Subject: New teaching robot for our workshops and class sets

Hello,

We equip apprentice workshops and schools. We need a small two-wheeled programmable robot with a graphic display and a distance scanner. Apprentices build it from a kit with a soldering iron, a vice and hand tools. Younger classes then drive it for years, on floors and on tables. We expect to take 1,500 a year.

Each robot goes back into a case compartment 150 × 150 mm and 100 mm high, and should weigh no more than 650 g ready to drive. It must reach 0.5 m/s, also up our 10° ramp, and log its own travel in steps of 1 mm or finer. Pupils push it about by hand when it is switched off, and lean on it; neither may harm it.

The scanner should measure walls from 150 to 800 mm away, over at least 150° ahead. The robot must also notice closer obstacles, follow a line and stop at a table edge. The display's picture should be at least 50 mm wide, so that a group can read it. Please leave some space where pupils can solder a small circuit of their own.

It has to run for 5 hours on a charge. Our schools already own AA NiMH cells of 2.5 Ah and constant-current chargers for 9.6 V packs, and the cells should charge without being taken out. The charging lead ends in a three-pole plug on 2.54 mm pitch. Our programmers have a six-pole ribbon plug to DIN 41651.

Use is indoors and dry, at room temperature, with the usual dust and fluff. Everything should come apart again with hand tools, because we repair robots rather than replace them.

Regards,
Head of training equipment

# The design

## What the ramp, the hands and the case ask

The pack voltage fixes eight cells: 8 × 1.2 = 9.6 V. They weigh 8 × 27 = 216 g, over a third of the robot's 593 g, so their place decides the balance. I estimate the centre of mass 30 mm ahead of the axle and 45 mm above the floor.

- **Ramp:** 5.8 N × sin 10° = 1.0 N, plus about 0.3 N of drag at the nose, which the slope partly unloads.
- **Speed:** 0.5 m/s on 44 mm wheels is 0.5 / (π × 0.044) = 3.6 rev/s, or 217 rpm.
- **Leaning pupil:** I take 50 N, on the deck or on one wheel.
- **Pushing by hand:** the drive must turn backwards freely.

## Layout: the circuit board is the chassis

| Choice | Taken | Alternative, and why it loses |
|---|---|---|
| Chassis | Main board, 110 × 80 × 1.6 mm | A 3 mm PVC plate of that outline adds 7,630 mm² × 3 × 1.4 g/cm³ = 32 g and a layer, and the board is needed anyway |
| Third support | Fixed skid with a PTFE pad | A ball castor rolls more easily but picks up fluff. The skid carries 5.8 × 30/78 = 2.2 N and drags with about 0.5 N on the level, which the motors can spare |
| Cells | Four on the deck, four hanging under it | All eight side by side on top are 116 mm wide and sit at 67 mm. Hanging half at 47 mm lowers the centre of mass by 108/593 × 20 = 4 mm |
| Scanner | One sensor on a servo | Fixed sensors every 15° over 150° would take eleven |

The board's front corners are cut back. When the robot turns on the spot its nose sweeps a radius of 116 mm; square corners would sweep 127 mm.

With 50 N on the deck's front posts, the skid carries about 38 N. Suppose only the 15 mm strip under the drive tube bends, less its 3.2 mm hole. The stress at the front tube screw is then (38 × 23 − 50 × 1) / (11.8 × 1.6²/6) ≈ 165 MPa. On the deck's front edge, 12 mm further forward, 50 N makes it about 200 MPa. FR4 breaks above about 300 MPa.

With nothing behind the axle, 5.8 × 30/20 = 9 N on the deck's rear edge would throw the robot on its back. So the drive tube runs on past the wheels and carries a beech foot, 7 mm above the floor. Where the ramp begins, it rises to 34 × tan 10° − 0.3 = 5.7 mm at the foot's rear edge; the 0.3 is for the wheel's curve. A leaning pupil tilts the robot by 13°. The foot then stands 29 mm behind the axle, and the deck's edge only 20 × cos 13° + 36.6 × sin 13° = 27.7 mm, so 50 N tips it no further. The foot is 60 mm wide because the deck's rear corners would tip the robot over a narrow one.

## A drive that can be pushed by hand

A worm would give the reduction in one stage, but it locks when a pupil pushes the robot. One spur stage of 25:1 with a 10-tooth pinion needs 250 teeth, which is 125 mm across at module 0.5. Two stages of 10:50 give 25:1 on 15 mm centres and turn freely backwards.

| At one wheel | Needed | Available |
|---|---|---|
| Torque on the ramp | 1.33 N × 22 mm / 2 = 0.015 N m | 0.03 rated; 6.7 mN m × 25 × 0.8 = 0.13 stalled |
| Speed | 217 rpm | 8,500 / 25 = 340 free |

When stalled, the last mesh carries 0.13 / 0.0125 = 10.4 N on a 3 mm face. With a form factor of about 0.3 that is 10.4 / (3 × 0.5 × 0.3) = 23 MPa, which acetal stands.

The shafts run in greased 3.1 mm bores in the side board and an aluminium cover plate. A 50 N load on one wheel acts 10.9 mm outside the plate's middle and bends the 3 mm axle with 50 × 10.9 / 2.65 = 206 MPa. That is below the yield of annealed tool steel, roughly 350 MPa.

A moulded gearbox could hold the shafts too. But the travel sensor needs a board beside the gears in any case, so that board becomes the gearbox wall. A square tube on the centreline joins both sides. The 25 mm spacers between tube and side boards clamp the motors, and a D-shaped seat in the tube takes the torque.

## Counting millimetres

A wheel turn is 138 mm, so 1 mm steps need 139 counts. The middle gear turns five times as fast as the wheel. With eight windows and two detectors a quarter pitch apart it gives 8 × 4 × 5 = 160 counts, or 0.86 mm each.

## Seeing ahead and below

The servo turns the sensor through 180°. Near the ends of the sweep the sensor's bracket passes over the deck with as little as 1.5 mm of air. The sensor is blind below 100 mm, so five fixed infrared pairs on the main board's edge cover that zone. Four reflective sensors look for lines and edges. Soldered straight to the board they would hang 8 mm above the floor, which is far for this type, so sockets bring them down to 3.8 mm. Where the ramp begins, it rises 13.2 × tan 10° = 2.3 mm under them before the skid's pad climbs it. The scanner board keeps a perforated field on 2.54 mm for the pupils' circuits.

## Materials and processes at 1,500 a year

| Pieces | Material | Process | What it asks of the shape |
|---|---|---|---|
| Four boards | FR4 | etched, drilled, small parts placed by machine | on the side boards, bearing bores drilled with all other holes, so gear centres hold |
| Centre tube | aluminium 6063-T6 | sawn, drilled, milled | openings that let screw heads in |
| Cover plates | aluminium 6063-T6 | sawn bar, drilled, reamed | one plate for both sides |
| Shafts, axles | tool steel O1 | cut from ground rod, knurled; axles hardened and tempered after milling | 3 mm throughout; a milled flat for the wheel |
| Double gears | acetal | injection moulded | gate in a recess, clear of running faces |
| Pinions, hubs | PA6 | injection moulded | draft on the hub |
| Tyres | natural rubber | pressed in a mould | pockets that strip off |
| Skid | beech | turned | one pilot hole |
| Rear foot | beech | sawn, milled, drilled | grain along its length; a groove that keeps it square on the tube |
| Deck, sensor bracket | PVC, 3 mm | routed | inside corners rounded for the cutter |

Motors, servo, distance sensor, display, cell holders, spacers and connectors are bought. Leaded parts are left for the apprentices to solder.

## Power and wiring

The holders are in series and feed a fuse and a three-position switch: on, off and charge. Two step-down converters give 5 V, one of them for the scanner alone. Each side board plugs into the main board with ten pins. A 20-way ribbon climbs to the display through a notch open to the rear, so no plug has to be threaded. The sensor's lead hangs in a loop long enough for the whole sweep.

## Building and repairing it

1. Solder the boards, but leave the servo's pin strip until the servo is screwed on; press gears on shafts and pinions on motors.
2. Build the drive on the tube: rear foot, spacers, motors, side boards, gears, covers.
3. Screw the skid to the main board, plug in the drive and fix it with two screws.
4. Plug both ribbons into the main board, since the scanner will cover their headers. Build the scanner apart and screw it on its posts.
5. Fit holders, cells and display posts to the deck; fix the deck with three screws, then add the display.
6. Snap the tyres on their hubs and press the wheels home, backing each axle.

A soldering iron, a vice and hand tools do all this but one thing: the obstacle sensors' sleeves are shrunk on with hot air, so the kit must bring them ready shrunk.

Charging needs no dismantling. To change a cell, the display comes off; for a hanging one, the deck follows and a cable tie is cut.

## Check against the brief

| Target | Verdict |
|---|---|
| 150 × 150 × 100 mm | Met: 148 × 131 × 86 mm, with the rear foot |
| 650 g | Likely, but not shown: 593 g is an estimate, less than a tenth under the limit, so a finished robot has to be weighed |
| 0.5 m/s, also on the ramp | Met by calculation: 0.70 m/s on the ramp, 0.57 m/s there with cells down to 8 V, which leaves 0.8 V for the H-bridges' drop, still to be worked out |
| Steps of 1 mm | Met: 0.86 mm |
| 150 to 800 mm over 150° | Met: 100 to 1,000 mm over 180° |
| Close obstacles, line, table edge | Missed at table edges in reverse, or when met at under about 17°: a wheel, 58 mm from the centreline, goes over before the outer floor sensors at 28 mm, and none looks behind. Sensors ahead of each wheel and at the rear must be added. Otherwise to be tested, since a robot that misses the edge can land on somebody's foot. The skid's pad runs off the table 34 mm after the floor sensors, but a stop from 0.7 m/s takes 0.7² / (2 × 6) = 0.041 m even with a friction of 1 at the wheels, which carry 3.6 of the 5.8 N. So the controller caps the speed at 0.3 m/s while it watches for edges; with half that friction the stop then takes 0.3² / (2 × 3) = 0.015 m |
| Picture 50 mm wide | Met: about 55 mm, in a window 60 mm wide |
| Space for own circuit | Met: eight rows of up to 28 holes ahead of the servo |
| 5 hours | To be tested: 2.5 Ah / (0.35 + 0.15 A) = 5.0 h on a level floor, with no margin. Aged cells fall short, so the backlight or the servo must draw less |
| Cells, charging lead, programmer | Met: eight AA cells, charged in place through three poles on 2.54 mm; 2 × 3 box headers to DIN 41651 |
| Pushing and leaning | Met by calculation at the deck's rear edge, where the rear foot holds the robot under 50 N. Board and axle hold 50 N downward by calculation. Pushing turns the gears freely, but above 0.78 m/s the motors generate more than 9.6 V, and whether the H-bridges stand that has to be worked out. To be tested: 50 N sideways on a wheel's rim, which, when it acts outward and the hub's boss gives no support, would take an annealed axle past its yield, 50 × 22 / 2.65 = 415 MPa, so the axles are hardened and tempered after milling, then checked for warping; a hand on the display's glass; wear of bearings, motor brushes and servo gears over the years |
| Repair with hand tools | Met, but to reach a middle gear the travel sensor's LED is bent aside, which its legs stand only a few times |

Weak spots that stay open:

- A hand on the deck's rear edge still tilts the robot by 13° before the rear foot catches it. The nose lifts at 5.8 × 30/45 × 22/2 = 43 N mm a wheel, a third of the stall torque, so the motor controller ramps the speed.
- The floor sensors hang low ahead of the skid, so a door sill or a cable knocks them first. Their sockets let them be changed without soldering.
- The tyre runs only 0.6 mm from a cover screw at worst, so four barbs lock it on its hub.
- Two 1.4 mm screws hold the sensor bracket, and a knock on the scanner loads them first. Unless a sum shows that they stand a pupil's push, they must be larger.
- The bearings have no seals, and fluff will reach them. If they wear, the gears need a dust cover.

The rear foot, the floor sensors with their speed cap, and the hardened axles have still to be tried, as have glass, wear, mass and running time, and all these tests hold up the release. Next:

1. Lean on the deck above the rear foot with 50 N, in the middle and at the corners.
2. Add the floor sensors ahead of the wheels and at the rear, then drive at table edges, forwards, backwards and at a slant, slowly at first, on light and dark tops, to check the sensors' height and the speed cap.
3. Load a wheel's rim outward and inward on a hardened axle.
4. Lean on the glass with 50 N, weigh a robot ready to drive, time it on one charge, then run it on for wear.

design.py (build123d, millimetres) builds the pieces and their assembly, and ends with product, the parts list, where each made piece names the folder of its shop programs. Its other words: bodies: what moves as one, the first standing still; joins: how the copies of a body hold; joints: a tree, each at 0 in the pose drawn; holds_by: the pair that keeps a setting, or hand, or load; stops: copies that meet at the end of a range; couples: gears, screws, belts and cables; rolls: how it runs on the floor; cables: drawn only; order: each copy with the way it comes from, and how far; show: about six seconds of the product at work; along: threaded on before the wire is fixed; in_place: wound, tied or threaded where it sits; yearly: how many are made in a year; spec: the ratings, loads, sizes and flows of such a product; drives: what moves each axis; tolerances: datums, sizes and fits that matter, by piece. Part 1 of 3:

FILE: design.py
"""Two-wheeled teaching robot with graphic display and distance scanner. It drives toward -y; its own left is +x."""
import math

from build123d import *


UP = (Align.CENTER, Align.CENTER, Align.MIN)
DOWN = (Align.CENTER, Align.CENTER, Align.MAX)
RIGHT, LEFT = SIDES = (-1, 1)
M3_CLEAR, M2_CLEAR = 3.2, 2.2
PITCH, PIN = 2.54, 0.64  # headers to DIN 41651: grid and square pin
BOARD_T, TAIL = 1.6, 1  # boards, and the clipped leads behind them


def polar(start, length, angle):
    return start[0] + length * math.cos(math.radians(angle)), start[1] + length * math.sin(math.radians(angle))


def both(points):
    return [(side * x, y) for x, y in points for side in SIDES]


def symmetric(half):
    return half + [(-x, y) for x, y in reversed(half)]


def row(count, pitch=PITCH):
    return [((k - (count - 1) / 2) * pitch, 0) for k in range(count)]


def two_rows(count):
    return [(x, y) for x, _ in row(count) for y in (-PITCH / 2, PITCH / 2)]


# Main board and skid
MAIN_W, MAIN_L, MAIN_FRONT, MAIN_FACET = 110, 80, 45, 35
MAIN_CORNER = 6  # rear corners cut off
MAIN_Z = 14
MAIN_TOP = MAIN_Z + BOARD_T
MAIN_OUTLINE = symmetric([(MAIN_FRONT / 2, 0), (MAIN_W / 2, MAIN_FACET), (MAIN_W / 2, MAIN_L - MAIN_CORNER), (MAIN_W / 2 - MAIN_CORNER, MAIN_L)])
SKID_Y, SKID_D, SKID_EDGE, PAD_D, PAD_T = 36, 29, 0.5, 30, 3
SKID_H = MAIN_Z - PAD_T
SKID_BOSS_D, SKID_BOSS_H = 16, 2  # keeps the disc off the solder joints
SKID_SCREW_D, SKID_SCREW_L, SKID_PILOT, SKID_CLEAR = 2.5, 10, 1.8, 2.7

# Drive frame
TUBE, TUBE_WALL, TUBE_FRONT, TUBE_L = 15, 1, 55, 93  # square tube; it runs on behind the wheels to carry the rear foot
TUBE_Z = MAIN_TOP + TUBE / 2
TUBE_SCREWS_Y, KEY_HOLE = (59, 70), 6.5  # ahead of the front stud, so that the key passes it
CROSS_SCREW_L = 30  # a stud through both walls joins each pair of cross spacers
FOOT_W, FOOT_L, FOOT_Z, FOOT_GROOVE, FOOT_PLAY, FOOT_EDGE, FOOT_SCREW_L = 60, 12, 7, 2, 0.2, 1, 8  # high enough for the start of a 10 degree ramp
FOOT_Y, FOOT_H = TUBE_FRONT + TUBE_L - FOOT_L / 2, MAIN_TOP + FOOT_GROOVE - FOOT_Z
MOTOR_BAY, GEAR_BAY = 25, 12
SIDE_X = TUBE / 2 + MOTOR_BAY
COVER_X = SIDE_X + BOARD_T + GEAR_BAY
SPACERS_Y, SPACER_Z = (75.2, 131.2), 26
COVER_W, COVER_T, COVER_END = 15, 2, 3.2
COVER_L = SPACERS_Y[1] - SPACERS_Y[0] + 2 * COVER_END
COVER_Y = sum(SPACERS_Y) / 2

# Gear train: two stages of 10:50 give 25:1. Places are (y, z).
WHEEL_D, WHEEL_W, WIDTH = 44, 15, 131
MODULE, SMALL_TEETH, LARGE_TEETH, PRESSURE, SHIFT, THINNING = 0.5, 10, 50, 20, 0.4, 0.06
STAGE = LARGE_TEETH / SMALL_TEETH
CENTRES = MODULE * (SMALL_TEETH + LARGE_TEETH) / 2
SMALL_TIP, LARGE_TIP, ROOT_R = 6.3, 25.6, 0.15
TO_RED, TO_MOTOR = 150, 200  # the motor lies low enough for its rear boss to enter the tube
AXLE_AT = (114, WHEEL_D / 2)
RED_AT = polar(AXLE_AT, CENTRES, TO_RED)
MOTOR_AT = polar(RED_AT, CENTRES, TO_MOTOR)
SHAFT_D, SHAFT_L, AXLE_L, SHAFT_CHAMFER = 3, 20, 37, 0.3
BEARING_D, PRESS_D, LEAD_IN = 3.1, 2.96, 0.3  # the bearings are plain bores, greased
SLIP_D = 3.02  # under the thin rim of the small ring, which the shaft backs without stretching it, and in the mouth of the wheel's boss
LARGE_W, WHITE_W, RED_W = 3, 6, 7.7
KNURL_L, KNURL_DEPTH = 2.4, 0.2  # rolled on each shaft under its gear's large ring
SHAFT_SEAT, AXLE_SEAT = 6.7, 17  # from the inner end to the gear; the press's nest stops the rod there
FLAT_ACROSS, FLAT_L = 2.5, 10  # the wheel's seat is a 3 mm D-shaft
GEAR_HUB_D, GEAR_RIM_D, GEAR_RECESS = 7, 21, 1.2  # the inner face is cored out
GEAR_GATE_R = 5  # the gate's vestige lies in that recess, below the faces that run
WINDOWS, WINDOW_D, WINDOW_R = 8, 3.5, 8.2  # encoder holes in the red gear, open for half their pitch
RING_D, RING_BORE, RING_T = 6, 3.2, 2  # one on each side of the red gear
# Endwise the red gear runs between its rings, and the cover between the white gear and the wheel's boss. The large rings stay 0.4 apart at least.
END_PLAY = GEAR_BAY - RED_W - 2 * RING_T
RED_X = SIDE_X + BOARD_T + RING_T + END_PLAY / 2
WHITE_X = COVER_X - END_PLAY / 2 - WHITE_W
AXLE_X, BOSS_X = WHITE_X - AXLE_SEAT, COVER_X + COVER_T + END_PLAY / 2

# Motor in the FA-130 case
MOTOR_D, MOTOR_FLATS, MOTOR_CAP, MOTOR_BOSS, MOTOR_BOSS_H = 20.1, 15.1, 5, 6.15, 1.7
MOTOR_SHAFT, MOTOR_SHAFT_L, MOTOR_OVERALL, MOTOR_BORE = 2, 9.4, 38, 6.25
CAP_BOSS_D, CAP_BOSS_ACROSS, CAP_BOSS_H = 9.9, 8.9, 2.3  # the FA-130's rear boss; its flat, on the terminals' side, takes the torque into the tube
SEAT_PLAY, SEAT_R = 0.2, 1.5
TAB_SPREAD, TAB_OUT = 5.5, 2
PINION_W, PINION_BORE, PINION_TIP = 6, 1.96, 6.1  # pressed flush with the shaft's end; it passes through the side board's bore
PINION_X = SIDE_X + MOTOR_SHAFT_L - PINION_W

# Wheel
WHEEL_X = (WIDTH - WHEEL_W) / 2
FLANGE_D, DRUM_D, DISH_D, DISH_DEPTH, HUB_BOSS_D, HUB_WALL, DRAFT = 33, 32.2, 18, 6.5, 6.2, 1.5, 0.75
DRUM_WALL, LIP_W, KEYS, KEY_W, KEY_H = 1.2, 1.5, 4, 4, 2.5
FLANGE_W, BARB_D, BARB_ARC, BARB_LAND, BARB_RAMP, BARB_R = 2.5, 35.5, 24, 0.5, 30, 0.4  # barbs behind the flange keep the tyre from sliding inward
FLANGE_BACK = WHEEL_W / 2 - FLANGE_W
BOSS_FACE, BORE_FLOOR, VENT_D = BOSS_X - WHEEL_X, AXLE_X + AXLE_L - WHEEL_X, 1  # the wheel is pressed on until the axle meets this floor
GRIP_D, GRIP_L, GRIP_BAND = 2.9, 4, 0.035  # the bore is tight only at its far end, in the wheel's middle plane, so a hand presses it on
TYRE_STRETCH, TREAD_W, SHOULDER_D, SHOULDER_W = 0.7, 10, 42.6, 13
GROOVES, GROOVE_PITCH, GROOVE_W, GROOVE_DEPTH = 6, 1.5, 0.5, 0.4
LUGS, LUG_DEPTH = 24, 0.6

# Side boards, in (y, z)
HEADER_Y, SOCKET_H, BAR_T = 62, 8.5, 2.5
EDGE_Z = MAIN_TOP + SOCKET_H + BAR_T
SIDE_OUTLINE = [(54.5, EDGE_Z), (70, EDGE_Z), (70, 16.5), (122, 16.5), (135.5, 21.5), (135.5, 30), (126, 37), (115, 37), (108, 46.5), (91, 46.5), (86, 40.5), (57, 40.5), (54.5, 38)]
WIRE_HOLE, WIRE_HOLES, WIRE_LOOP = 2, [(80, 38), (75.5, 19)], 7.5  # each motor lead is soldered one loop behind its hole
ENCODER_Z, ENCODER_REACH, ENCODER_BEND = 44.3, 8, 2
LENS_Z, WEB_Z, DETECTOR_H = ENCODER_REACH - 0.6, RED_X - SIDE_X - BOARD_T + (GEAR_RECESS + LARGE_W) / 2, 0.9  # over the board's outer face
DETECTOR_PITCH = math.tau * WINDOW_R / WINDOWS / 4 * (LENS_Z - DETECTOR_H) / (LENS_Z - WEB_Z)  # the two rays cross the gear a quarter of a pitch apart
TAIL_LED_AT, SPEAKER_AT = (123, 32.5), (72, 35.3)

# Deck, cell holders and display
DECK_POST, DECK_T, DECK_W, DECK_L, DECK_Y, DECK_CUT = 40, 3, 98, 88, 90, (19.5, 16)
DECK_Z = MAIN_TOP + DECK_POST
DECK_TOP = DECK_Z + DECK_T
DECK_OUTLINE = symmetric([(DECK_W / 2 - DECK_CUT[0], -DECK_L / 2), (DECK_W / 2, DECK_CUT[1] - DECK_L / 2), (DECK_W / 2, DECK_L / 2 - DECK_CUT[1]), (DECK_W / 2 - DECK_CUT[0], DECK_L / 2)])
FRONT_POSTS = both([(25.5, 58)])
REAR_POST = (0, 127.5)
RIBBON_NOTCH, LEAD_NOTCH, NOTCH_Y, NOTCH_R = (18, 27), (-20, 7), 122, 2.5  # middle and width; open to the rear, so that no plug is threaded
INSERT_D = 3
TIE_HOLE, TIE_HOLES = 2, both([(39, 72), (39, 110)])  # for optional ties round both holders, which are not fitted
TIE_Y, TIE_W, TIE_T, TIE_GROOVE = 86, 2.5, 1, (70, 4, 1.2)  # one tie keeps the hanging cells in; it passes their holder in a groove under the deck
HOLDER_L, HOLDER_W, HOLDER_H, HOLDER_WALL, HOLDER_FLOOR, HOLDER_BOSS = 58, 63, 16, 1.5, 1.2, 2.4
HOLDER_CORNER, HOLDER_LOW, CLIP_FROM, CLIP_TO, CLIP_H = 6, 8.5, 7.5, 24, 14.5
CELL_D, CELL_L, CELL_PITCH, CELL_CAP = 14.3, 50.3, 15, 0.7  # AA cell, IEC HR6
GUARD_Z, GUARD_REACH = 3.1, 1.5
CELL_Z = HOLDER_FLOOR + CELL_D / 2
CELL_ROW = [(x, (-1) ** k) for k, (x, _) in enumerate(row(4, CELL_PITCH))]  # place, and the way that plus points
UPPER_Y, LOWER_Y = 92.5, 91
HOLDER_SCREWS = [(0, UPPER_Y + s * CELL_PITCH) for s in SIDES] + both([(CELL_PITCH, LOWER_Y)])
DISPLAY_Y, DISPLAY_POST, DISPLAY_HOLES = 91, 20, (70, 50)
DISPLAY_W, DISPLAY_L, DISPLAY_T, DISPLAY_PINS, DISPLAY_ROW = 75, 55, 1.2, 20, -25.4
BEZEL_W, BEZEL_L, BEZEL_H, BEZEL_SKIRT, BEZEL_T, VIEW_W, VIEW_L, VIEW_DEPTH = 70.6, 43.6, 6, 4, 0.5, 60, 32.6, 1.3
DISPLAY_Z = DECK_TOP + DISPLAY_POST
DISPLAY_POSTS = both([(DISPLAY_HOLES[0] / 2, DISPLAY_Y + s * DISPLAY_HOLES[1] / 2) for s in SIDES])

# Scanner
SCAN_POST, SCAN_POSTS = 20, both([(33, 28)])
SCAN_W, SCAN_L, SCAN_FRONT, SCAN_FACET = 75, 52.5, 44, 16.5
SCAN_OUTLINE = symmetric([(SCAN_FRONT / 2, 0), (SCAN_W / 2, SCAN_FACET), (SCAN_W / 2, SCAN_L)])
SCAN_Z = MAIN_TOP + SCAN_POST
SCAN_TOP = SCAN_Z + BOARD_T
SPARE_HOLE, SPARE_HOLES = 2.7, both([(8, 3.6), (21.2, 3.8), (33.4, 17)])
FIELD_HOLE, FIELD_Y = 1, 2.6
LEAD_SLOT_AT, LEAD_SLOT_W, LEAD_SLOT_L = (17.2, 37.4), 4, 10  # opens into the servo's window: the plug goes through that, and the lead slides in here
PAN_Y, PAN_POSE, PAN_SWEEP = 29.5, -28, 180
SERVO_L, SERVO_W, SERVO_MID, SERVO_UP, SERVO_DOWN, SERVO_PLAY = 23, 12, 5.4, 5.3, 16, 0.5  # micro servo
LUG_L, LUG_T, LUG_PITCH, COLLAR_D, COLLAR_H, SPLINE_D, SPLINE_TOP = 32, 1.5, 28.4, 10.8, 7.2, 3.9, 10.2
SPLINE_THREAD = 5
SERVO_SCREWS = [(SERVO_MID + s * LUG_PITCH / 2, PAN_Y) for s in SIDES]
HORN_D, HORN_Z, HORN_TOP, HORN_T, HORN_SEAT, HORN_SCREWS = 5.8, 7.6, 12.6, 1.4, 11.2, both([(8, 4.2)])
BRACKET_T, STEM_W, STEM_H, NOTCH_W, NOTCH_H, INSIDE_R = DECK_T, 21, 9, 7, 3.5, 1.5
BRACKET_PILOT, BRACKET_PILOT_DEPTH = 1.1, 5
SENSOR_W, SENSOR_H, SENSOR_BACK, SENSOR_DEPTH, LENS_H, EAR_PITCH, EAR_R, EAR_T = 29.5, 13, 6.3, 13.5, 8.4, 37, 3.75, 1.5  # case of the Sharp GP2 series
SENSOR_Z = STEM_H + SENSOR_H / 2
SENSOR_PLUG_OUT, SENSOR_PLUG_END = 3.6, -13.6

# Leaded parts
LEG, LYING_Z, LYING_L, SENSE_Z, SENSE_L, SLEEVE_L = 0.55, 3.6, 11, 2.5, 9.8, 8
BOX_W, BOX_H, BOX_FLOOR, BOX_WALL, PLUG_W = 8.9, 9, 2.4, 1.2, 6
RIBBON_PITCH, RIBBON_T, RIBBON_Z, RELIEF_Z = PITCH / 2, 1, 10.1, 14
KEYED_BASE, KEYED_PLUG_H, STRIP_PLUG_H = 3.2, 13, 14
TOGGLE_W, TOGGLE_L, TOGGLE_H, BUSH_D, BUSH_TOP, PIVOT_Z, LEVER_TOP, THROW = 6.9, 12.7, 9, 6.2, 18.5, 15, 29, 12
DIP_ROWS, DIP_SOCKET_H = 3 * PITCH, 4.3
PH_PITCH, PH_PIN, PH_L, PH_W, PH_H, PH_FLOOR, PH_WALL, PH_TOP = 2, 0.5, 7.9, 4.5, 6, 1.7, 0.5, 8  # JST PH, three poles
FLOOR_LENSES, FLOOR_SOCKET_H = 2.8, 4.2  # CNY70, and the sockets that bring it down to 3.8 above the floor
LEGS = {  # the hole that each leg takes, and the legs' places in the order of their numbers
    "Status LED": (0.8, [(0, 0), (-2, 0), (2, 0)]),
    "Rear LED": (0.8, [(0, 0), (-2, 0), (2, 0)]),
    "Headlight": (0.8, row(2)),
    "Emitter": (0.8, row(2)),
    "Phototransistor": (0.8, row(2)),
    "Encoder LED": (0.8, row(2)),
    "Floor socket": (0.8, [(x * FLOOR_LENSES / 2, y * PITCH / 2) for x, y in ((-1, 1), (-1, -1), (1, -1), (1, 1))]),  # A, K, C, E: counter-clockwise from the lenses
    "Receiver": (0.8, row(3)),
    "Trimmer": (0.9, [(-2.5, 1.25), (0, -1.25), (2.5, 1.25)]),
    "Speaker": (0.9, row(2, 6.5)),
    "Toggle case": (1.6, [(0, -4.7), (0, 0), (0, 4.7)]),
    "Battery header": (1, row(2)),
    "Charge header": (1, row(3)),
    "Jumper header": (1, row(2)),
    "Servo header": (1, row(3)),
    "Sensor header": (0.8, row(3, PH_PITCH)),
    "Programming header": (1, two_rows(3)),
    "Expansion header": (1, two_rows(5)),
    "Display header": (1, two_rows(10)),
    "Side socket": (1, two_rows(5)),
    "Chip socket": (0.9, [(-DIP_ROWS / 2, -y) for y, _ in row(7)] + [(DIP_ROWS / 2, y) for y, _ in row(7)]),
}
UNDERNEATH = ("Phototransistor", "Floor socket", "Rear LED")
STATUS_LEDS = [(12.7, 3.8), (39, 22.5), (50.3, 47)]
BEAMS = [(-54.5, 53.6, -90), (-36.6, 15, -45), (0, 0.5, 0), (36.6, 15, 45), (54.5, 53.6, 90)]  # tip and heading of each obstacle sensor
EMITTER_BACK = 1.3
MAIN_PARTS = {  # reference: piece, x, y, turn
    **{f"D{k + 1}": ("Status LED", x, y, 0) for k, (x, y) in enumerate(sorted(both(STATUS_LEDS)))},
    **{f"D{k + 7}": ("Headlight", x, y, 0) for k, (x, y) in enumerate(both([(20.4, 11.2)]))},
    **{f"D{k + 9}": ("Emitter", *polar((x, y), EMITTER_BACK + LYING_L, a + 90), a) for k, (x, y, a) in enumerate(BEAMS)},
    **{f"Q{k + 1}": ("Phototransistor", *polar((x, y), SENSE_L, a + 90), a) for k, (x, y, a) in enumerate(BEAMS)},
    **{f"U{k + 6}": ("Floor socket", x, y, 45 * (abs(x) > 10)) for k, (x, y) in enumerate(sorted(both([(3.7, 17.5), (28, 14.7)])))},
    "U10": ("Receiver", -43, 31, -45),
    "RV1": ("Trimmer", 43.5, 32.5, 45),
    "SW1": ("Toggle case", -50.8, 65, 0),
    "J1": ("Battery header", -39.8, 61.8, -90),
    "J2": ("Battery header", -39.8, 68.3, -90),
    "J3": ("Charge header", -40.5, 39, -90),
    "J4": ("Expansion header", -14, 16.6, 0),
    "J5": ("Display header", 9.6, 47.3, 0),
    "J6": ("Programming header", 50, 64.2, 90),
    "J7": ("Side socket", -SIDE_X - BOARD_T / 2, HEADER_Y, 90),
    "J8": ("Side socket", SIDE_X + BOARD_T / 2, HEADER_Y, 90),
    "J9": ("Jumper header", -11, 49.5, 90),
    "J10": ("Jumper header", 43.3, 46.5, 90),
}
SCAN_PARTS = {
    "U1": ("Chip socket", -29, 42.4, 0),
    "J1": ("Expansion header", -11.5, 47.6, 0),
    "J2": ("Programming header", 32, 39.5, 90),  # set forward until its plug clears the deck's corner
    "J3": ("Servo header", 25.4, 31, 90),
    "J4": ("Sensor header", 9, 42.5, 0),
}


def on_side(side, place):
    """A place (y, z) on a side board, which is seen from outside and has its origin at the axle."""
    return side * (place[0] - AXLE_AT[0]), place[1] - AXLE_AT[1]


def side_parts(side):
    parts = {"D1": ("Encoder LED", *on_side(side, (RED_AT[0], ENCODER_Z)), 0), "D2": ("Rear LED", *on_side(side, TAIL_LED_AT), 90 * side)}
    return {**parts, "LS1": ("Speaker", *on_side(side, SPEAKER_AT), 0)} if side == LEFT else parts


def seat(piece, x, y, turn):
    """Where a leaded part stands on its board."""
    under = piece in UNDERNEATH
    return Pos(x, y, 0 if under else BOARD_T) * Rot(0, 0, turn) * Rot(0, 180 * under, 0)


def leg_places(part):
    return [tuple((seat(*part) * Pos(*leg)).position)[:2] for leg in LEGS[part[0]][1]]


def leg_holes(parts):
    return [(LEGS[part[0]][0], leg_places(part)) for part in parts.values()]


def main_holes():
    return [(M3_CLEAR, FRONT_POSTS + SCAN_POSTS + [(0, y) for y in TUBE_SCREWS_Y]), (SKID_CLEAR, [(0, SKID_Y)])]


def side_holes(side):
    kinds = [(M3_CLEAR, [(y, SPACER_Z) for y in SPACERS_Y]), (BEARING_D, [AXLE_AT, RED_AT]), (MOTOR_BORE, [MOTOR_AT]), (WIRE_HOLE, WIRE_HOLES)]
    return [(d, [on_side(side, p) for p in places]) for d, places in kinds]


def scan_holes():
    return [(M3_CLEAR, SCAN_POSTS), (M2_CLEAR, SERVO_SCREWS), (SPARE_HOLE, SPARE_HOLES)]


def field_holes():
    """The perforated field: eight rows ahead of the servo, and five short ones on its right."""
    grid = [(x, FIELD_Y + k * PITCH) for x, _ in row(28) for k in range(13)]
    inside = [(x, y) for x, y in grid if abs(x) < SCAN_FRONT / 2 + y - 4 and (y < 22 or -27 < x < -13 or -36 < x < -13 and y < 24)]
    return [p for p in inside if all(math.dist(p, hole) > SPARE_HOLE for hole in SPARE_HOLES)]


# ---- Boards

def bare_board(outline, holes, window=None):
    with BuildPart() as board:
        with BuildSketch():
            Polygon(*outline, align=None)
            for d, places in holes:
                with Locations(*places):
                    Circle(d / 2, mode=Mode.SUBTRACT)
            if window:
                add(window, mode=Mode.SUBTRACT)
        extrude(amount=BOARD_T, dir=(0, 0, 1))
    return board.part


def make_main_board():
    return bare_board(MAIN_OUTLINE, main_holes() + leg_holes(MAIN_PARTS))


def side_outline(side):
    return [on_side(side, p) for p in SIDE_OUTLINE][::side]


def make_left_side_board():
    return bare_board(side_outline(LEFT), side_holes(LEFT) + leg_holes(side_parts(LEFT)))


def make_right_side_board():
    return bare_board(side_outline(RIGHT), side_holes(RIGHT) + leg_holes(side_parts(RIGHT)))


def servo_window():
    with BuildSketch() as window:
        with Locations((SERVO_MID, PAN_Y)):
            RectangleRounded(SERVO_L + SERVO_PLAY, SERVO_W + SERVO_PLAY, 1)
        with Locations(LEAD_SLOT_AT):
            RectangleRounded(LEAD_SLOT_W, LEAD_SLOT_L, 1)
    return window.sketch


def make_scanner_board():
    return bare_board(SCAN_OUTLINE, scan_holes() + leg_holes(SCAN_PARTS) + [(FIELD_HOLE, field_holes())], servo_window())


# ---- Drive frame

def motor_seat():
    """Takes the FA-130's rear boss, with the flat toward -x."""
    with BuildSketch() as seat:
        Circle((CAP_BOSS_D + SEAT_PLAY) / 2)
        with Locations((CAP_BOSS_D - CAP_BOSS_ACROSS, 0)):
            Rectangle(CAP_BOSS_D + SEAT_PLAY, 2 * CAP_BOSS_D, mode=Mode.INTERSECT)
        fillet(seat.vertices().group_by(Axis.X)[0], SEAT_R)
    return seat.sketch


def make_centre_tube():
    """Along y from its front end."""
    seat = motor_seat()
    with BuildPart() as tube:
        with BuildSketch(Plane.XZ):
            Rectangle(TUBE, TUBE)
            Rectangle(TUBE - 2 * TUBE_WALL, TUBE - 2 * TUBE_WALL, mode=Mode.SUBTRACT)
        extrude(amount=-TUBE_L)
        with BuildSketch(Plane.YZ):
            with Locations(*[(y - TUBE_FRONT, SPACER_Z - TUBE_Z) for y in SPACERS_Y]):
                Circle(M3_CLEAR / 2)
            with Locations((MOTOR_AT[0] - TUBE_FRONT, MOTOR_AT[1] - TUBE_Z)):
                add(seat)
        extrude(amount=TUBE, both=True, mode=Mode.SUBTRACT)
        for y, key_side in [(y, UP) for y in (*TUBE_SCREWS_Y, FOOT_Y)] + [(REAR_POST[1], DOWN)]:
            with Locations((0, y - TUBE_FRONT, 0)):
                Cylinder(M3_CLEAR / 2, 2 * TUBE, mode=Mode.SUBTRACT)
                Cylinder(KEY_HOLE / 2, TUBE, align=key_side, mode=Mode.SUBTRACT)
    return tube.part


COVER_SCREWS = [(y - COVER_Y, 0) for y in SPACERS_Y]
COVER_BEARINGS = [(y - COVER_Y, z - SPACER_Z) for y, z in (RED_AT, AXLE_AT)]


def make_cover_plate():
    with BuildPart() as cover:
        Box(COVER_L, COVER_W, COVER_T)
        with Locations(*COVER_SCREWS):
            Hole(M3_CLEAR / 2)
        with Locations(*COVER_BEARINGS):
            Hole(BEARING_D / 2)
    return cover.part


def rod(length):
    with BuildPart() as shaft:
        Cylinder(SHAFT_D / 2, length, align=UP)
        chamfer(shaft.edges().filter_by(GeomType.CIRCLE), SHAFT_CHAMFER)
    return shaft.part


def make_gear_shaft():
    return rod(SHAFT_L)


def make_axle():
    """Hardened and tempered after the flat is milled, then checked for warping."""
    with BuildPart() as axle:
        add(rod(AXLE_L))
        with Locations((FLAT_ACROSS, 0, AXLE_L)):
            Box(SHAFT_D, SHAFT_D, FLAT_L, align=DOWN, mode=Mode.SUBTRACT)
    return axle.part


# ---- Gears

def teeth(count, shift, tip_d):
    """Involute teeth, the first along +x."""
    pitch_r, alpha = MODULE * count / 2, math.radians(PRESSURE)
    base_r, root_r, tip_r = pitch_r * math.cos(alpha), pitch_r + MODULE * (shift - 1.25), tip_d / 2
    thickness = MODULE * (math.pi / 2 + 2 * shift * math.tan(alpha)) - THINNING
    foot_r = max(base_r, root_r + ROOT_R)

    def flank(r, middle, way):
        angle = math.acos(min(base_r / r, 1))
        half = thickness / 2 / pitch_r + math.tan(alpha) - alpha - math.tan(angle) + angle
        return polar((0, 0), r, middle + way * math.degrees(half))

    def root(middle, way):
        return flank(root_r, middle + way * math.degrees(ROOT_R / root_r), way)

    with BuildSketch() as outline:
        with BuildLine():
            for k in range(count):
                middle, after = 360 * k / count, 360 * (k + 1) / count
                for way in SIDES:
                    ThreePointArc(*[flank(r, middle, way) for r in (foot_r, (foot_r + tip_r) / 2, tip_r)])
                    if foot_r == base_r:
                        Line(flank(root_r + ROOT_R, middle, way), flank(foot_r, middle, way))
                    TangentArc(flank(root_r + ROOT_R, middle, way), root(middle, way), tangent=-Vector(flank(root_r, middle, way)))
                Line(flank(tip_r, middle, -1), flank(tip_r, middle, 1))
                Line(root(middle, 1), root(after, -1))
        make_face()
    return outline.sketch


def press_bore(d, length, *beyond):
    """A bore up from z = 0 with a lead-in. beyond: radius and height of the corners where it goes on."""
    with BuildPart() as bore:
        with BuildSketch(Plane.XZ):
            corners = [(d / 2 + LEAD_IN / 2, 0), (d / 2, LEAD_IN), (d / 2, length), *beyond]
            Polygon((0, 0), *corners, (0, corners[-1][1]), align=None)
        revolve(axis=Axis.Z)
    return bore.part


def make_pinion():
    with BuildPart() as pinion:
        extrude(teeth(SMALL_TEETH, SHIFT, PINION_TIP), PINION_W)
        add(press_bore(PINION_BORE, PINION_W), mode=Mode.SUBTRACT)
    return pinion.part


def double_gear(width):
    """Only the hub of the large ring grips the shaft."""
    with BuildPart() as gear:
        extrude(teeth(LARGE_TEETH, -SHIFT, LARGE_TIP), LARGE_W)
        extrude(teeth(SMALL_TEETH, SHIFT, SMALL_TIP), width)
        with BuildSketch(Plane.XZ) as recess:
            with Locations(((GEAR_RIM_D + GEAR_HUB_D) / 4, 0)):
                Trapezoid((GEAR_RIM_D - GEAR_HUB_D) / 2, GEAR_RECESS, 80, align=(Align.CENTER, Align.MIN))
            fillet(recess.vertices().sort_by(lambda corner: corner.Y + corner.Z)[-2:], GEAR_RECESS / 2)
        revolve(axis=Axis.Z, mode=Mode.SUBTRACT)
        add(press_bore(PRESS_D, LARGE_W - LEAD_IN, (SLIP_D / 2, LARGE_W), (SLIP_D / 2, width)), mode=Mode.SUBTRACT)
    return gear.part


def make_white_gear():
    return double_gear(WHITE_W)


def make_red_gear():
    with BuildPart() as gear:
        add(double_gear(RED_W))
        with PolarLocations(WINDOW_R, WINDOWS):
            Hole(WINDOW_D / 2)
    return gear.part


# ---- Wheel: about z, outer face up

def notches(play=0):
    """The tyre's lugs sit in these notches in the drum's rim."""
    with BuildPart() as keys:
        with Locations((0, 0, LIP_W - WHEEL_W / 2)):
            with PolarLocations(DRUM_D / 2, KEYS):
                Box(2 * (HUB_WALL - play), KEY_W - play, KEY_H - play, align=UP)
    return keys.part


def barbs(play=0):
    """They stand on the drum, midway between its notches, and sit in pockets of the tyre. play is in degrees."""
    root, flange, tip = (DRUM_D - DRUM_WALL) / 2, FLANGE_D / 2, BARB_D / 2
    land, over = FLANGE_BACK - BARB_LAND, FLANGE_BACK + BARB_R
    foot = land - (tip - root) / math.tan(math.radians(BARB_RAMP))
    with BuildPart() as catches:
        with BuildPart(mode=Mode.PRIVATE) as barb:
            with BuildSketch(Plane.XZ):
                with BuildLine():
                    Polyline((flange, over), (root, over), (root, foot), (tip, land), (tip, FLANGE_BACK), (flange + BARB_R, FLANGE_BACK))
                    TangentArc((flange + BARB_R, FLANGE_BACK), (flange, over), tangent=(-1, 0))
                make_face()
            revolve(axis=Axis.Z, revolution_arc=BARB_ARC + play)
        with PolarLocations(0, KEYS, start_angle=(360 / KEYS - BARB_ARC - play) / 2):
            add(barb.part)
    return catches.part


def make_hub():
    """Its boss reaches the cover plate and takes the wheel's inward thrust; the flat in its bore takes the torque."""
    top, lean = WHEEL_W / 2, math.tan(math.radians(DRAFT))
    under, floor, rim, cap, boss = top - HUB_WALL, top - DISH_DEPTH, LIP_W - top, BORE_FLOOR + HUB_WALL, HUB_BOSS_D / 2
    drum_in, dish_out, web, taper = DRUM_D / 2 - DRUM_WALL, DISH_D / 2 + HUB_WALL, floor - HUB_WALL, lean * (under - rim)
    depth, flat, ramp = BORE_FLOOR - BOSS_FACE, FLAT_ACROSS - SHAFT_D + PRESS_D / 2, BORE_FLOOR - FLAT_L + LEAD_IN
    with BuildPart() as hub:
        with BuildSketch(Plane.XZ) as section:
            Polygon((0, cap), (0, BOSS_FACE), (boss - lean * (web - BOSS_FACE), BOSS_FACE), (boss, web), (dish_out - 4 * lean * DISH_DEPTH, web), (dish_out, under),
                    (drum_in, under), (drum_in + taper, rim), (DRUM_D / 2 - taper, rim), (DRUM_D / 2, FLANGE_BACK), (FLANGE_D / 2, FLANGE_BACK), (FLANGE_D / 2, top),
                    (DISH_D / 2, top), (DISH_D / 2 - 4 * lean * DISH_DEPTH, floor), (boss, floor), (boss - 4 * lean * (cap - floor), cap), align=None)
            corner = lambda *at: section.vertices().sort_by_distance(at)[0]
            fillet(corner(DISH_D / 2, top), 2)
            fillet([corner(DISH_D / 2, floor), corner(boss, cap)], 1)
            fillet(corner(dish_out, web), 2.2)
            fillet([corner(dish_out, under), corner(drum_in, under), corner(boss, web), corner(boss, floor), corner(FLANGE_D / 2, top)], 0.4)
        revolve(axis=Axis.Z)
        add(notches(), mode=Mode.SUBTRACT)
        add(barbs())
        with Locations((0, 0, BOSS_FACE)):
            grip = (GRIP_D / 2, depth - GRIP_L), (GRIP_D / 2, depth)
            add(press_bore(SLIP_D, depth - GRIP_L - LEAD_IN, *grip, (VENT_D / 2, depth), (VENT_D / 2, depth + HUB_WALL)), mode=Mode.SUBTRACT)
        with BuildSketch(Plane.XZ):
            Polygon(((SLIP_D + LEAD_IN) / 2, ramp), ((SLIP_D + LEAD_IN) / 2, BORE_FLOOR), (flat, BORE_FLOOR), (flat, ramp + 1), align=None)
        extrude(amount=SHAFT_D / 2, both=True)
    return hub.part


def make_tyre():
    """Pushed on from the inner side until its lip meets the drum's rim; its outer bead then snaps over the barbs."""
    top, crown, bead, shoulder = WHEEL_W / 2, WHEEL_D / 2, FLANGE_D / 2, (SHOULDER_D / 2, SHOULDER_W / 2)
    bore, lip, taper = (DRUM_D - TYRE_STRETCH) / 2, DRUM_D / 2 - HUB_WALL, (WHEEL_W - HUB_WALL - LIP_W) * math.tan(math.radians(DRAFT))
    with BuildPart() as tyre:
        with BuildSketch(Plane.XZ):
            with BuildLine():
                Polyline((bead, top), (bead, FLANGE_BACK), (bore, FLANGE_BACK), (bore - taper, LIP_W - top), (lip, LIP_W - top), (lip, -top), (bead, -top))
                for s in SIDES:
                    TangentArc((bead, s * top), (shoulder[0], s * shoulder[1]), tangent=(1, 0))
                    Line((shoulder[0], s * shoulder[1]), (crown, s * TREAD_W / 2))
                Line((crown, -TREAD_W / 2), (crown, TREAD_W / 2))
            make_face()
            with Locations(*[(crown, z) for z, _ in row(GROOVES, GROOVE_PITCH)]):
                Rectangle(2 * GROOVE_DEPTH, GROOVE_W, mode=Mode.SUBTRACT)
        revolve(axis=Axis.Z)
        add(notches(0.1))
        add(barbs(1), mode=Mode.SUBTRACT)
        for s in SIDES:  # gaps between the shoulder lugs, staggered from side to side
            with BuildPart(mode=Mode.PRIVATE) as gap:
                with BuildSketch(Plane.XZ):
                    Polygon(*[(r, s * z) for r, z in [(bead + 0.4, top + 1), (bead + 0.4, top - LUG_DEPTH / 2), (shoulder[0] - LUG_DEPTH, shoulder[1] - LUG_DEPTH / 2),
                                                      (crown - LUG_DEPTH, TREAD_W / 2 + 0.2), (crown + 1, TREAD_W / 2 + 0.2), (crown + 1, top + 1)]], align=None)
                revolve(axis=Axis.Z, revolution_arc=160 / LUGS)
            with PolarLocations(0, LUGS, start_angle=s * 90 / LUGS):
                add(gap.part, mode=Mode.SUBTRACT)
    return tyre.part


# ---- Skid, deck and sensor bracket

def make_skid():
    with BuildPart() as skid:
        Cylinder(SKID_D / 2, SKID_H - SKID_BOSS_H, align=UP)
        chamfer(skid.edges().group_by(Axis.Z)[-1], SKID_EDGE)
        Cylinder(SKID_BOSS_D / 2, SKID_H, align=UP)
        Hole(SKID_PILOT / 2)
    return skid.part


def make_rear_foot():
    """The drive tube's end lies in its groove, which keeps it square."""
    with BuildPart() as foot:
        Box(FOOT_W, FOOT_L, FOOT_H, align=UP)
        fillet(foot.edges().filter_by(Axis.X).group_by(Axis.Z)[0], FOOT_EDGE)
        with Locations((0, 0, FOOT_H)):
            Box(TUBE + FOOT_PLAY, 2 * FOOT_L, FOOT_GROOVE, align=DOWN, mode=Mode.SUBTRACT)
        Cylinder(SKID_PILOT / 2, FOOT_H, align=UP, mode=Mode.SUBTRACT)
    return foot.part


def deck_holes():
    kinds = [(M3_CLEAR, FRONT_POSTS + [REAR_POST]), (M2_CLEAR, DISPLAY_POSTS), (TIE_HOLE, TIE_HOLES), (INSERT_D, HOLDER_SCREWS)]
    return [(d, [(x, y - DECK_Y) for x, y in places]) for d, places in kinds]


def deck_outline():
    with BuildSketch() as outline:
        Polygon(*DECK_OUTLINE, align=None)
        for x, width in (RIBBON_NOTCH, LEAD_NOTCH):
            with Locations((x, NOTCH_Y - DECK_Y)):
                RectangleRounded(width, DECK_L, NOTCH_R, align=(Align.CENTER, Align.MIN), mode=Mode.SUBTRACT)
    return outline.sketch


def make_deck():
    with BuildPart() as deck:
        extrude(deck_outline(), DECK_T, dir=(0, 0, 1))
        with BuildSketch():
            with Locations((0, TIE_Y - DECK_Y)):
                SlotOverall(*TIE_GROOVE[:2])
        extrude(amount=TIE_GROOVE[2], mode=Mode.SUBTRACT)
        for d, places in deck_holes():
            with Locations(*places):
                Hole(d / 2)
    return deck.part


EARS = both([(EAR_PITCH / 2, SENSOR_Z)])


def bracket_outline():
    with BuildSketch() as outline:
        Polygon(*symmetric([(NOTCH_W / 2, NOTCH_H), (NOTCH_W / 2, 0), (STEM_W / 2, 0), (STEM_W / 2, STEM_H), (SENSOR_W / 2, STEM_H + 1), (EAR_PITCH / 2, SENSOR_Z - EAR_R),
                            (EAR_PITCH / 2, SENSOR_Z + EAR_R), (SENSOR_W / 2, SENSOR_Z + EAR_R), (SENSOR_W / 2, STEM_H + SENSOR_H)]), align=None)
        with Locations(*EARS):
            Circle(EAR_R)
        inside = both([(NOTCH_W / 2, NOTCH_H), (STEM_W / 2, STEM_H), (SENSOR_W / 2, SENSOR_Z + EAR_R)])
        fillet([outline.vertices().sort_by_distance(p)[0] for p in inside], INSIDE_R)
    return outline.sketch


def make_sensor_bracket():
    """Lies flat; it stands on its edge at y = 0."""
    with BuildPart() as bracket:
        extrude(bracket_outline(), BRACKET_T, dir=(0, 0, 1))
        with Locations(*EARS):
            Hole(M3_CLEAR / 2)
        with Locations(*[Location((x, 0, BRACKET_T / 2), (90, 0, 0)) for x, _ in HORN_SCREWS]):
            Hole(BRACKET_PILOT / 2, BRACKET_PILOT_DEPTH)
    return bracket.part


# ---- Bought: fasteners and spacers

def hexagon(flats, length, turn=30):
    with BuildPart() as bar:
        Cylinder(0.59 * flats, length, align=UP)
        chamfer(bar.edges().filter_by(GeomType.CIRCLE), 0.08 * flats)
        with BuildSketch():
            RegularPolygon(flats / 2, 6, major_radius=False, rotation=turn)
        extrude(amount=length, mode=Mode.INTERSECT)
    return bar.part


FLATS, THREAD_PITCH, THREAD_DEPTH, STUD = {2: 4, 3: 5.5}, {2: 0.4, 3: 0.5}, {2: 6, 3: 8}, 6


def make_spacer(thread, length):
    with BuildPart() as spacer:
        add(hexagon(FLATS[thread], length))
        with Locations((0, 0, 0), (0, 0, length)):
            Cylinder(thread / 2, 2 * THREAD_DEPTH[thread], mode=Mode.SUBTRACT)
    return spacer.part


def make_gearbox_spacer():
    with BuildPart() as spacer:
        add(hexagon(FLATS[3], GEAR_BAY))
        Cylinder(1.5, STUD, align=DOWN)
        with Locations((0, 0, GEAR_BAY)):
            Hole(1.5, STUD)
    return spacer.part


def make_nut(thread):
    with BuildPart() as nut:
        add(hexagon(FLATS[thread], 0.8 * thread, turn=0))
        Hole(thread / 2)
    return nut.part


def make_lock_nut():
    with BuildPart() as nut:
        add(make_nut(3))
        Cylinder(2.6, 4, align=UP)
        fillet(nut.edges().group_by(Axis.Z)[-1], 0.5)
        Hole(1.5)
    return nut.part


def make_insert():
    with BuildPart() as insert:
        Cylinder(INSERT_D / 2, DECK_T, align=DOWN)
        Hole(1)
    return insert.part


def make_spacer_ring():
    with BuildPart() as ring:
        Cylinder(RING_D / 2, RING_T, align=UP)
        Hole(RING_BORE / 2)
        chamfer(ring.edges().filter_by(GeomType.CIRCLE), 0.2)
    return ring.part


WASHER_T = 0.5


def make_washer():
    with BuildPart() as washer:
        Cylinder(3.5, WASHER_T, align=UP)
        Hole(M3_CLEAR / 2)
    return washer.part


def screw(d, length, head_d, head_h, crown, drive, point=False):
    with BuildPart() as part:
        Cylinder(head_d / 2, head_h, align=UP)
        fillet(part.edges().group_by(Axis.Z)[-1], crown)
        Cylinder(d / 2, length, align=DOWN)
        chamfer(part.edges().group_by(Axis.Z)[0], d * (0.35 if point else 0.12))
        with BuildSketch(Plane.XY.offset(head_h)):
            if drive == "socket":
                RegularPolygon(1, 6, major_radius=False)
            elif drive == "slot":
                Rectangle(head_d + 1, 0.25 * d)
            else:
                for turn in (0, 90):
                    Rectangle(d, 0.22 * d, rotation=turn)
        extrude(amount=-0.55 * head_h, mode=Mode.SUBTRACT)
    return part.part


def make_button_screw(length):
    return screw(3, length, 5.7, 1.65, 1.5, "socket")


def make_pan_screw(length):
    return screw(2, length, 4, 1.6, 0.85, "cross")


def make_cross_screw():
    with BuildPart() as stud:
        Cylinder(1.5, CROSS_SCREW_L, align=DOWN)
        chamfer(stud.edges().filter_by(GeomType.CIRCLE), 0.36)
    return stud.part


def make_wood_screw(length):
    return screw(SKID_SCREW_D, length, 5, 1.7, 1.5, "slot", point=True)


def make_tapping_screw():
    return screw(1.4, 5, 2.7, 1.15, 0.45, "cross", point=True)


SINK_D, SINK_H = 4.5, 1.25


def make_countersunk_screw():
    with BuildPart() as part:
        Cone(1, SINK_D / 2, SINK_H, align=DOWN)
        Cylinder(1, 5, align=DOWN)
        with BuildSketch():
            RegularPolygon(0.65, 6, major_radius=False)
        extrude(amount=-0.8, mode=Mode.SUBTRACT)
    return part.part


def make_cable_tie():
    """Drawn round a cell holder and its cells, in the holder's frame, with the tail cut off."""
    over = CELL_Z + CELL_D / 2
    with BuildPart() as tie:
        for wall, mode in ((TIE_T, Mode.ADD), (0, Mode.SUBTRACT)):
            with BuildSketch(Plane.YZ) as loop:
                with Locations((0, over / 2)):
                    Rectangle(HOLDER_W + 2 * wall, over + 2 * wall)
                fillet(loop.vertices().group_by(Axis.Y)[-1], over - HOLDER_LOW + wall)
                if wall:
                    fillet(loop.vertices().group_by(Axis.Y)[0], wall)
            extrude(amount=TIE_W / 2, both=True, mode=mode)
        with Locations((0, HOLDER_W / 2, 1)):  # its head
            Box(4.7, 3.6 + TIE_T, 5, align=(Align.CENTER, Align.MIN, Align.MIN))
    return tie.part


def make_glide_pad():
    with BuildPart() as pad:
        Cylinder(PAD_D / 2, PAD_T, align=UP)
        fillet(pad.edges().group_by(Axis.Z)[0], 2)
    return pad.part


# ---- Bought: motor (front face on z = 0, terminals toward +x) and servo (lugs on z = 0)

def motor_outline(z, less=0):
    with BuildSketch(Plane.XY.offset(z)) as outline:
        Circle(MOTOR_D / 2 - less)
        Rectangle(MOTOR_FLATS - 2 * less, MOTOR_D, mode=Mode.INTERSECT)
    return outline.sketch


def make_motor():
    with BuildPart() as motor:
        extrude(motor_outline(0), MOTOR_CAP - MOTOR_BAY)
        fillet(motor.faces().sort_by(Axis.Z)[-1].edges(), 0.9)
        extrude(motor_outline(MOTOR_CAP - MOTOR_BAY, 0.4), -MOTOR_CAP)
        Cylinder(MOTOR_BOSS / 2, MOTOR_BOSS_H, align=UP)
        with BuildSketch(Plane.XY.offset(-MOTOR_BAY)):
            Circle(CAP_BOSS_D / 2)
            with Locations((CAP_BOSS_ACROSS, 0)):
                Rectangle(CAP_BOSS_D, CAP_BOSS_D, mode=Mode.SUBTRACT)
        extrude(amount=-CAP_BOSS_H)
        with Locations(*[(MOTOR_FLATS / 2, s * TAB_SPREAD, MOTOR_CAP / 2 - MOTOR_BAY) for s in SIDES]):
            Box(2 * TAB_OUT, 1.6, 0.4)
        Hole(MOTOR_SHAFT / 2 + 0.02)
    return motor.part


def make_motor_shaft():
    with BuildPart() as shaft:
        with Locations((0, 0, MOTOR_SHAFT_L)):
            Cylinder(MOTOR_SHAFT / 2, MOTOR_OVERALL, align=DOWN)
        chamfer(shaft.edges().group_by(Axis.Z)[-1], 0.2)
    return shaft.part


def make_servo():
    with BuildPart() as case:
        with BuildSketch(Plane.XY.offset(-SERVO_DOWN)):
            with Locations((SERVO_MID, 0)):
                RectangleRounded(SERVO_L, SERVO_W, 1)
        extrude(amount=SERVO_DOWN + SERVO_UP)
        fillet(case.faces().sort_by(Axis.Z)[-1].edges(), 0.5)
        for z in (-3, 4 - SERVO_DOWN):  # seams between lid, middle and base
            with Locations((SERVO_MID, 0, z)):
                Box(SERVO_L + 1, SERVO_W + 1, 0.25, mode=Mode.SUBTRACT)
                Box(SERVO_L - 0.8, SERVO_W - 0.8, 0.25)
        with BuildSketch():
            with Locations((SERVO_MID, 0)):
                RectangleRounded(LUG_L, SERVO_W, 0.6)
                with Locations(*row(2, LUG_PITCH)):
                    Circle(M2_CLEAR / 2, mode=Mode.SUBTRACT)
        extrude(amount=LUG_T)
        Cylinder(COLLAR_D / 2, COLLAR_H, align=UP)
        fillet(case.edges().group_by(Axis.Z)[-1], 0.6)
        with Locations((SERVO_MID + 0.8, 0, 0)):  # cover over the idler gears
            Cylinder(4, COLLAR_H - 0.4, align=UP)
        with Locations((2 * SERVO_MID, 0, 0)):  # cover over the motor's pinion
            Cylinder(COLLAR_D / 2 - 0.2, COLLAR_H - 0.8, align=UP)
        with Locations((0, 0, COLLAR_H)):
            Hole(SPLINE_D / 2 + 0.05, 4)
    return case.part


def make_servo_output():
    with BuildPart() as output:
        with Locations((0, 0, SPLINE_TOP)):
            Cylinder(SPLINE_D / 2, SPLINE_TOP - COLLAR_H + 3.9, align=DOWN)
            with PolarLocations(SPLINE_D / 2, 20):
                Box(0.4, 0.25, SPLINE_TOP - HORN_Z, align=DOWN, mode=Mode.SUBTRACT)
            Hole(1, SPLINE_THREAD)
    return output.part


def make_servo_horn():
    with BuildPart() as horn:
        with Locations((0, 0, HORN_Z)):
            Cylinder(HORN_D / 2, HORN_TOP - HORN_Z, align=UP)
        for x, y in HORN_SCREWS:
            reach, turn = math.hypot(x, y), math.degrees(math.atan2(y, x))
            with BuildSketch(Plane.XY.offset(HORN_TOP).rotated((0, 0, turn))):
                Polygon((0, -2.5), (reach, -1.8), (reach, 1.8), (0, 2.5), align=None)
                with Locations((reach, 0)):
                    Circle(1.8)
                    Circle(0.75, mode=Mode.SUBTRACT)
            extrude(amount=-HORN_T)
            with BuildSketch(Plane.XZ.rotated((0, 0, turn))):  # rib under the arm
                Polygon((0, HORN_Z + 1), (reach - 2, HORN_TOP - HORN_T), (0, HORN_TOP - HORN_T), align=None)
            extrude(amount=1.2, both=True)
        with Locations((0, 0, SPLINE_TOP)):
            Cylinder(SPLINE_D / 2, SPLINE_TOP, align=DOWN, mode=Mode.SUBTRACT)
            with PolarLocations(SPLINE_D / 2, 20):
                Box(0.36, 0.23, SPLINE_TOP - HORN_Z, align=DOWN)
        with Locations((0, 0, HORN_TOP)):
            CounterBoreHole(M2_CLEAR / 2, 2.1, HORN_TOP - HORN_SEAT)
    return horn.part


# ---- Bought: distance sensor; its back lies on z = 0 and it looks along +z

LENSES = [(-10.3, 2.9), (10, 2.5)]  # x and radius of the emitter's and the detector's lens


def make_distance_sensor():
    with BuildPart() as case:
        Box(SENSOR_W, SENSOR_H, SENSOR_BACK, align=UP)
        Box(SENSOR_W - 0.4, LENS_H, SENSOR_DEPTH, align=UP)
        with BuildSketch():
            SlotCenterToCenter(EAR_PITCH, 2 * EAR_R)
            with Locations(*row(2, EAR_PITCH)):
                Circle(M3_CLEAR / 2, mode=Mode.SUBTRACT)
        extrude(amount=EAR_T)
        with Locations((-4.2, 0, SENSOR_DEPTH)):  # step between the two lens hoods
            Box(4.4, LENS_H, 2, align=DOWN, mode=Mode.SUBTRACT)
        with Locations((6.3, 0, SENSOR_DEPTH)):
            Box(15, LENS_H - 2.4, 2, align=DOWN, mode=Mode.SUBTRACT)
        with Locations((-4.2, 2, SENSOR_DEPTH - 2)):  # the gate's pip
            Cylinder(0.6, 0.3, align=UP)
        with BuildSketch(Plane.XY.offset(SENSOR_DEPTH)):  # round hollow before the detector's lens
            with Locations((LENSES[1][0] - 0.4, 0)):
                Circle(4.2)
                Rectangle(SENSOR_W, LENS_H - 2.4, mode=Mode.INTERSECT)
        extrude(amount=-3, mode=Mode.SUBTRACT)
        for x, r in LENSES:
            with Locations((x, 0, SENSOR_DEPTH)):
                Hole(r, 4)
    return case.part


def make_sensor_lens(r):
    with BuildPart() as lens:
        Cylinder(r, 3, align=UP)
        fillet(lens.edges().group_by(Axis.Z)[-1], r - 0.5)
    return lens.part


def make_sensor_tongue():
    with BuildPart() as tongue:
        with Locations((0, -SENSOR_H / 2, 0.2)):
            Box(10.1, 5.6, 1.2, align=(Align.CENTER, Align.MAX, Align.MIN))
    return tongue.part


def make_sensor_connector():
    """Three-pole JST PH header with its plug in."""
    with BuildPart() as plug:
        with Locations((0, -SENSOR_H / 2, SENSOR_PLUG_OUT)):
            Box(8, 5.8, 4.4, align=(Align.CENTER, Align.MAX, Align.CENTER))
        with Locations((0, SENSOR_PLUG_END, SENSOR_PLUG_OUT)):
            Box(7.6, 2, 3.6, align=(Align.CENTER, Align.MIN, Align.CENTER))
        with Locations((0, -SENSOR_H / 2 - 1.5, SENSOR_PLUG_OUT + 2.2)):
            Box(3.6, 4.3, 0.6, align=(Align.CENTER, Align.MAX, Align.CENTER), mode=Mode.SUBTRACT)
    return plug.part


# ---- Bought: cell holder (cells along x), cell and display

def has_eyelet(y, end):
    """The first cell's spring is one wire with its neighbour's contact."""
    return (y, -end) != CELL_ROW[0]


def make_cell_holder():
    inner = HOLDER_L - 2 * HOLDER_WALL
    with BuildPart() as tray:
        with BuildSketch(Plane.YZ) as end:
            Rectangle(HOLDER_W, HOLDER_H, align=(Align.CENTER, Align.MIN))
            fillet(end.vertices().group_by(Axis.Y)[-1], HOLDER_CORNER)
        extrude(amount=HOLDER_L / 2, both=True)
        with BuildSketch(Plane.YZ):
            with Locations((0, CELL_Z)):
                SlotCenterToCenter(3 * CELL_PITCH, CELL_D + 0.4)
                Rectangle(3 * CELL_PITCH + 8, HOLDER_H, align=(Align.CENTER, Align.MIN))
            Rectangle(HOLDER_W, 2 * HOLDER_FLOOR, mode=Mode.SUBTRACT)
        extrude(amount=inner / 2, both=True, mode=Mode.SUBTRACT)
        with BuildSketch(Plane.XZ) as gaps:  # what is left between these gaps are the clips
            with Locations((0, HOLDER_LOW)):
                Rectangle(inner, HOLDER_H, align=(Align.CENTER, Align.MIN))
            with Locations(*both([((CLIP_FROM + CLIP_TO) / 2, CLIP_H)])):
                RectangleRounded(CLIP_TO - CLIP_FROM, CLIP_H, 1.5, align=(Align.CENTER, Align.MAX), mode=Mode.SUBTRACT)
        extrude(amount=HOLDER_W, both=True, mode=Mode.SUBTRACT)
        with Locations(*[(0, y) for y, _ in row(3, CELL_PITCH)]):
            Box(inner, 1, HOLDER_BOSS + 0.6, align=UP)
        with Locations((0, -CELL_PITCH), (0, CELL_PITCH)):
            Cylinder(3, HOLDER_BOSS, align=UP)
        with Locations((0, -CELL_PITCH, HOLDER_BOSS), (0, CELL_PITCH, HOLDER_BOSS)):
            Cylinder(3, 1, align=UP, mode=Mode.SUBTRACT)
            CounterSinkHole(M2_CLEAR / 2, SINK_D / 2, counter_sink_angle=90)
        with Locations(*[(plus * inner / 2, y, CELL_Z + GUARD_Z) for y, plus in CELL_ROW]):  # guards over the plus caps
            Box(2 * GUARD_REACH, 6, HOLDER_WALL, align=UP)
        for s in SIDES:  # rivets' seats
            with Locations(*[Location((s * HOLDER_L / 2, y, CELL_Z), (0, s * 90, 0)) for y, _ in CELL_ROW if has_eyelet(y, s)]):
                CounterBoreHole(1, 4, 0.6, 2)
    return tray.part


def make_cell_contacts():
    inner = HOLDER_L / 2 - HOLDER_WALL
    spring = 2 * inner - CELL_CAP - CELL_L + 0.2
    with BuildPart() as contacts:
        for y, plus in CELL_ROW:
            for s in SIDES:
                with Locations(Location((s * inner, y, CELL_Z), (0, -s * 90, 0))):
                    Cylinder(3, CELL_CAP, align=UP)
                    if has_eyelet(y, s):
                        Cylinder(1, HOLDER_WALL, align=DOWN)
                        with Locations((0, 0, 0.6 - HOLDER_WALL)):
                            Cylinder(2.6, 0.6, align=DOWN)
                            Cylinder(0.6, 0.6, align=DOWN, mode=Mode.SUBTRACT)
                            with PolarLocations(2.4, 6):
                                Box(1.6, 0.5, 0.6, align=DOWN, mode=Mode.SUBTRACT)
                    if s != plus:
                        Cone(3.6, 2, spring, align=UP)
                        with Locations((0, 0, CELL_CAP)):
                            Cone(2.9, 1.6, spring - CELL_CAP, align=UP, mode=Mode.SUBTRACT)
    return contacts.part


def make_cell():
    with BuildPart() as cell:
        Cylinder(CELL_D / 2, CELL_L - 1.2, align=UP)
        fillet(cell.edges().filter_by(GeomType.CIRCLE), 0.5)
        Cylinder(2.55, CELL_L, align=UP)
    return cell.part

def make_display_board():
    with BuildPart() as board:
        Box(DISPLAY_W, DISPLAY_L, DISPLAY_T, align=UP)
        with GridLocations(*DISPLAY_HOLES, 2, 2):
            Hole(1.25)
        with Locations(*[(x, DISPLAY_ROW) for x, _ in row(DISPLAY_PINS)]):
            Hole(0.55)
    return board.part


def make_display_bezel():
    top = DISPLAY_T + BEZEL_H
    with BuildPart() as bezel:
        with Locations((0, 0, top)):
            Box(BEZEL_W, BEZEL_L, BEZEL_SKIRT, align=DOWN)
        fillet(bezel.faces().sort_by(Axis.Z)[-1].edges() + bezel.edges().filter_by(Axis.Z), 0.7)
        with Locations(*[(x, s * (BEZEL_L - BEZEL_T) / 2, DISPLAY_T) for x, _ in row(3, 25) for s in SIDES]):  # tabs down to the board
            Box(2.5, BEZEL_T, BEZEL_H - 1, align=UP)
        with Locations((0, 0, top - VIEW_DEPTH)):
            Box(BEZEL_W - 2 * BEZEL_T, BEZEL_L - 2 * BEZEL_T, BEZEL_H, align=DOWN, mode=Mode.SUBTRACT)
        Box(VIEW_W, VIEW_L, 3 * top, mode=Mode.SUBTRACT)
        with Locations((-BEZEL_W / 2, 0, 0)):  # notch at the glass's filling port
            Box(2, 16, 3 * top, mode=Mode.SUBTRACT)
        with Locations(*both([(BEZEL_W / 2, s * (BEZEL_L / 2 - 1.2)) for s in SIDES])):  # the folded skirts leave the corners open
            Box(2 * BEZEL_T, 1, top - VIEW_DEPTH, align=UP, mode=Mode.SUBTRACT)
        with Locations(*[(0, s * (BEZEL_L / 2 - 2.2), top) for s in SIDES]):  # stiffening beads
            Box(VIEW_W, 0.9, 0.8, mode=Mode.SUBTRACT)
    return bezel.part


GLASS_T, GLASS_W, GLASS_L = 2.2, BEZEL_W - 2 * BEZEL_T - 0.2, BEZEL_L - 2 * BEZEL_T - 0.2
STRIP_H, STRIP_W, STRIP_SQUEEZE, LIGHT_GAP = BEZEL_H - VIEW_DEPTH - GLASS_T, 2, 0.3, 0.4


def display_layer(z, length, thickness):
    with BuildPart() as layer:
        with Locations((0, 0, z)):
            Box(GLASS_W, length, thickness, align=UP)
    return layer.part


def make_display_light():
    return display_layer(DISPLAY_T, GLASS_L - 2 * STRIP_W, STRIP_H - LIGHT_GAP)


def make_display_strip():
    """Conductive rubber that carries the glass and joins it to the board."""
    return display_layer(DISPLAY_T, STRIP_W, STRIP_H + STRIP_SQUEEZE)


def make_display_glass():
    return display_layer(DISPLAY_T + STRIP_H, GLASS_L, GLASS_T)


def make_display_chips():
    with BuildPart() as chips:
        with Locations(*row(3, 21)):
            Cylinder(7, 1, align=DOWN)
    return chips.part


def make_display_capacitor():
    with BuildPart() as capacitor:
        with Locations((-28.5, -24, 0)):
            Box(3.5, 2.8, 1.9, align=DOWN)
    return capacitor.part


# ---- Bought: leaded parts; the board's face is z = 0

def bent_legs(piece, *path, tail=TAIL):
    """Wire legs that rise through the board and then follow the path in (y, z)."""
    with BuildPart() as legs:
        for x, y in LEGS[piece][1]:
            with BuildLine() as line:
                points = [(x, y, -BOARD_T - tail)] + [(x, y + dy, z) for dy, z in path]
                FilletPolyline(*points, radius=0.8) if len(path) > 1 else Line(*points)
            with BuildSketch(Plane.XY.offset(-BOARD_T - tail)):
                with Locations((x, y)):
                    Circle(LEG / 2)
            sweep(path=line.line)
    return legs.part


def pins(piece, top, size=PIN):
    with BuildPart() as posts:
        with Locations(*[(x, y, -BOARD_T - TAIL) for x, y in LEGS[piece][1]]):
            Box(size, size, top + BOARD_T + TAIL, align=UP)
    return posts.part
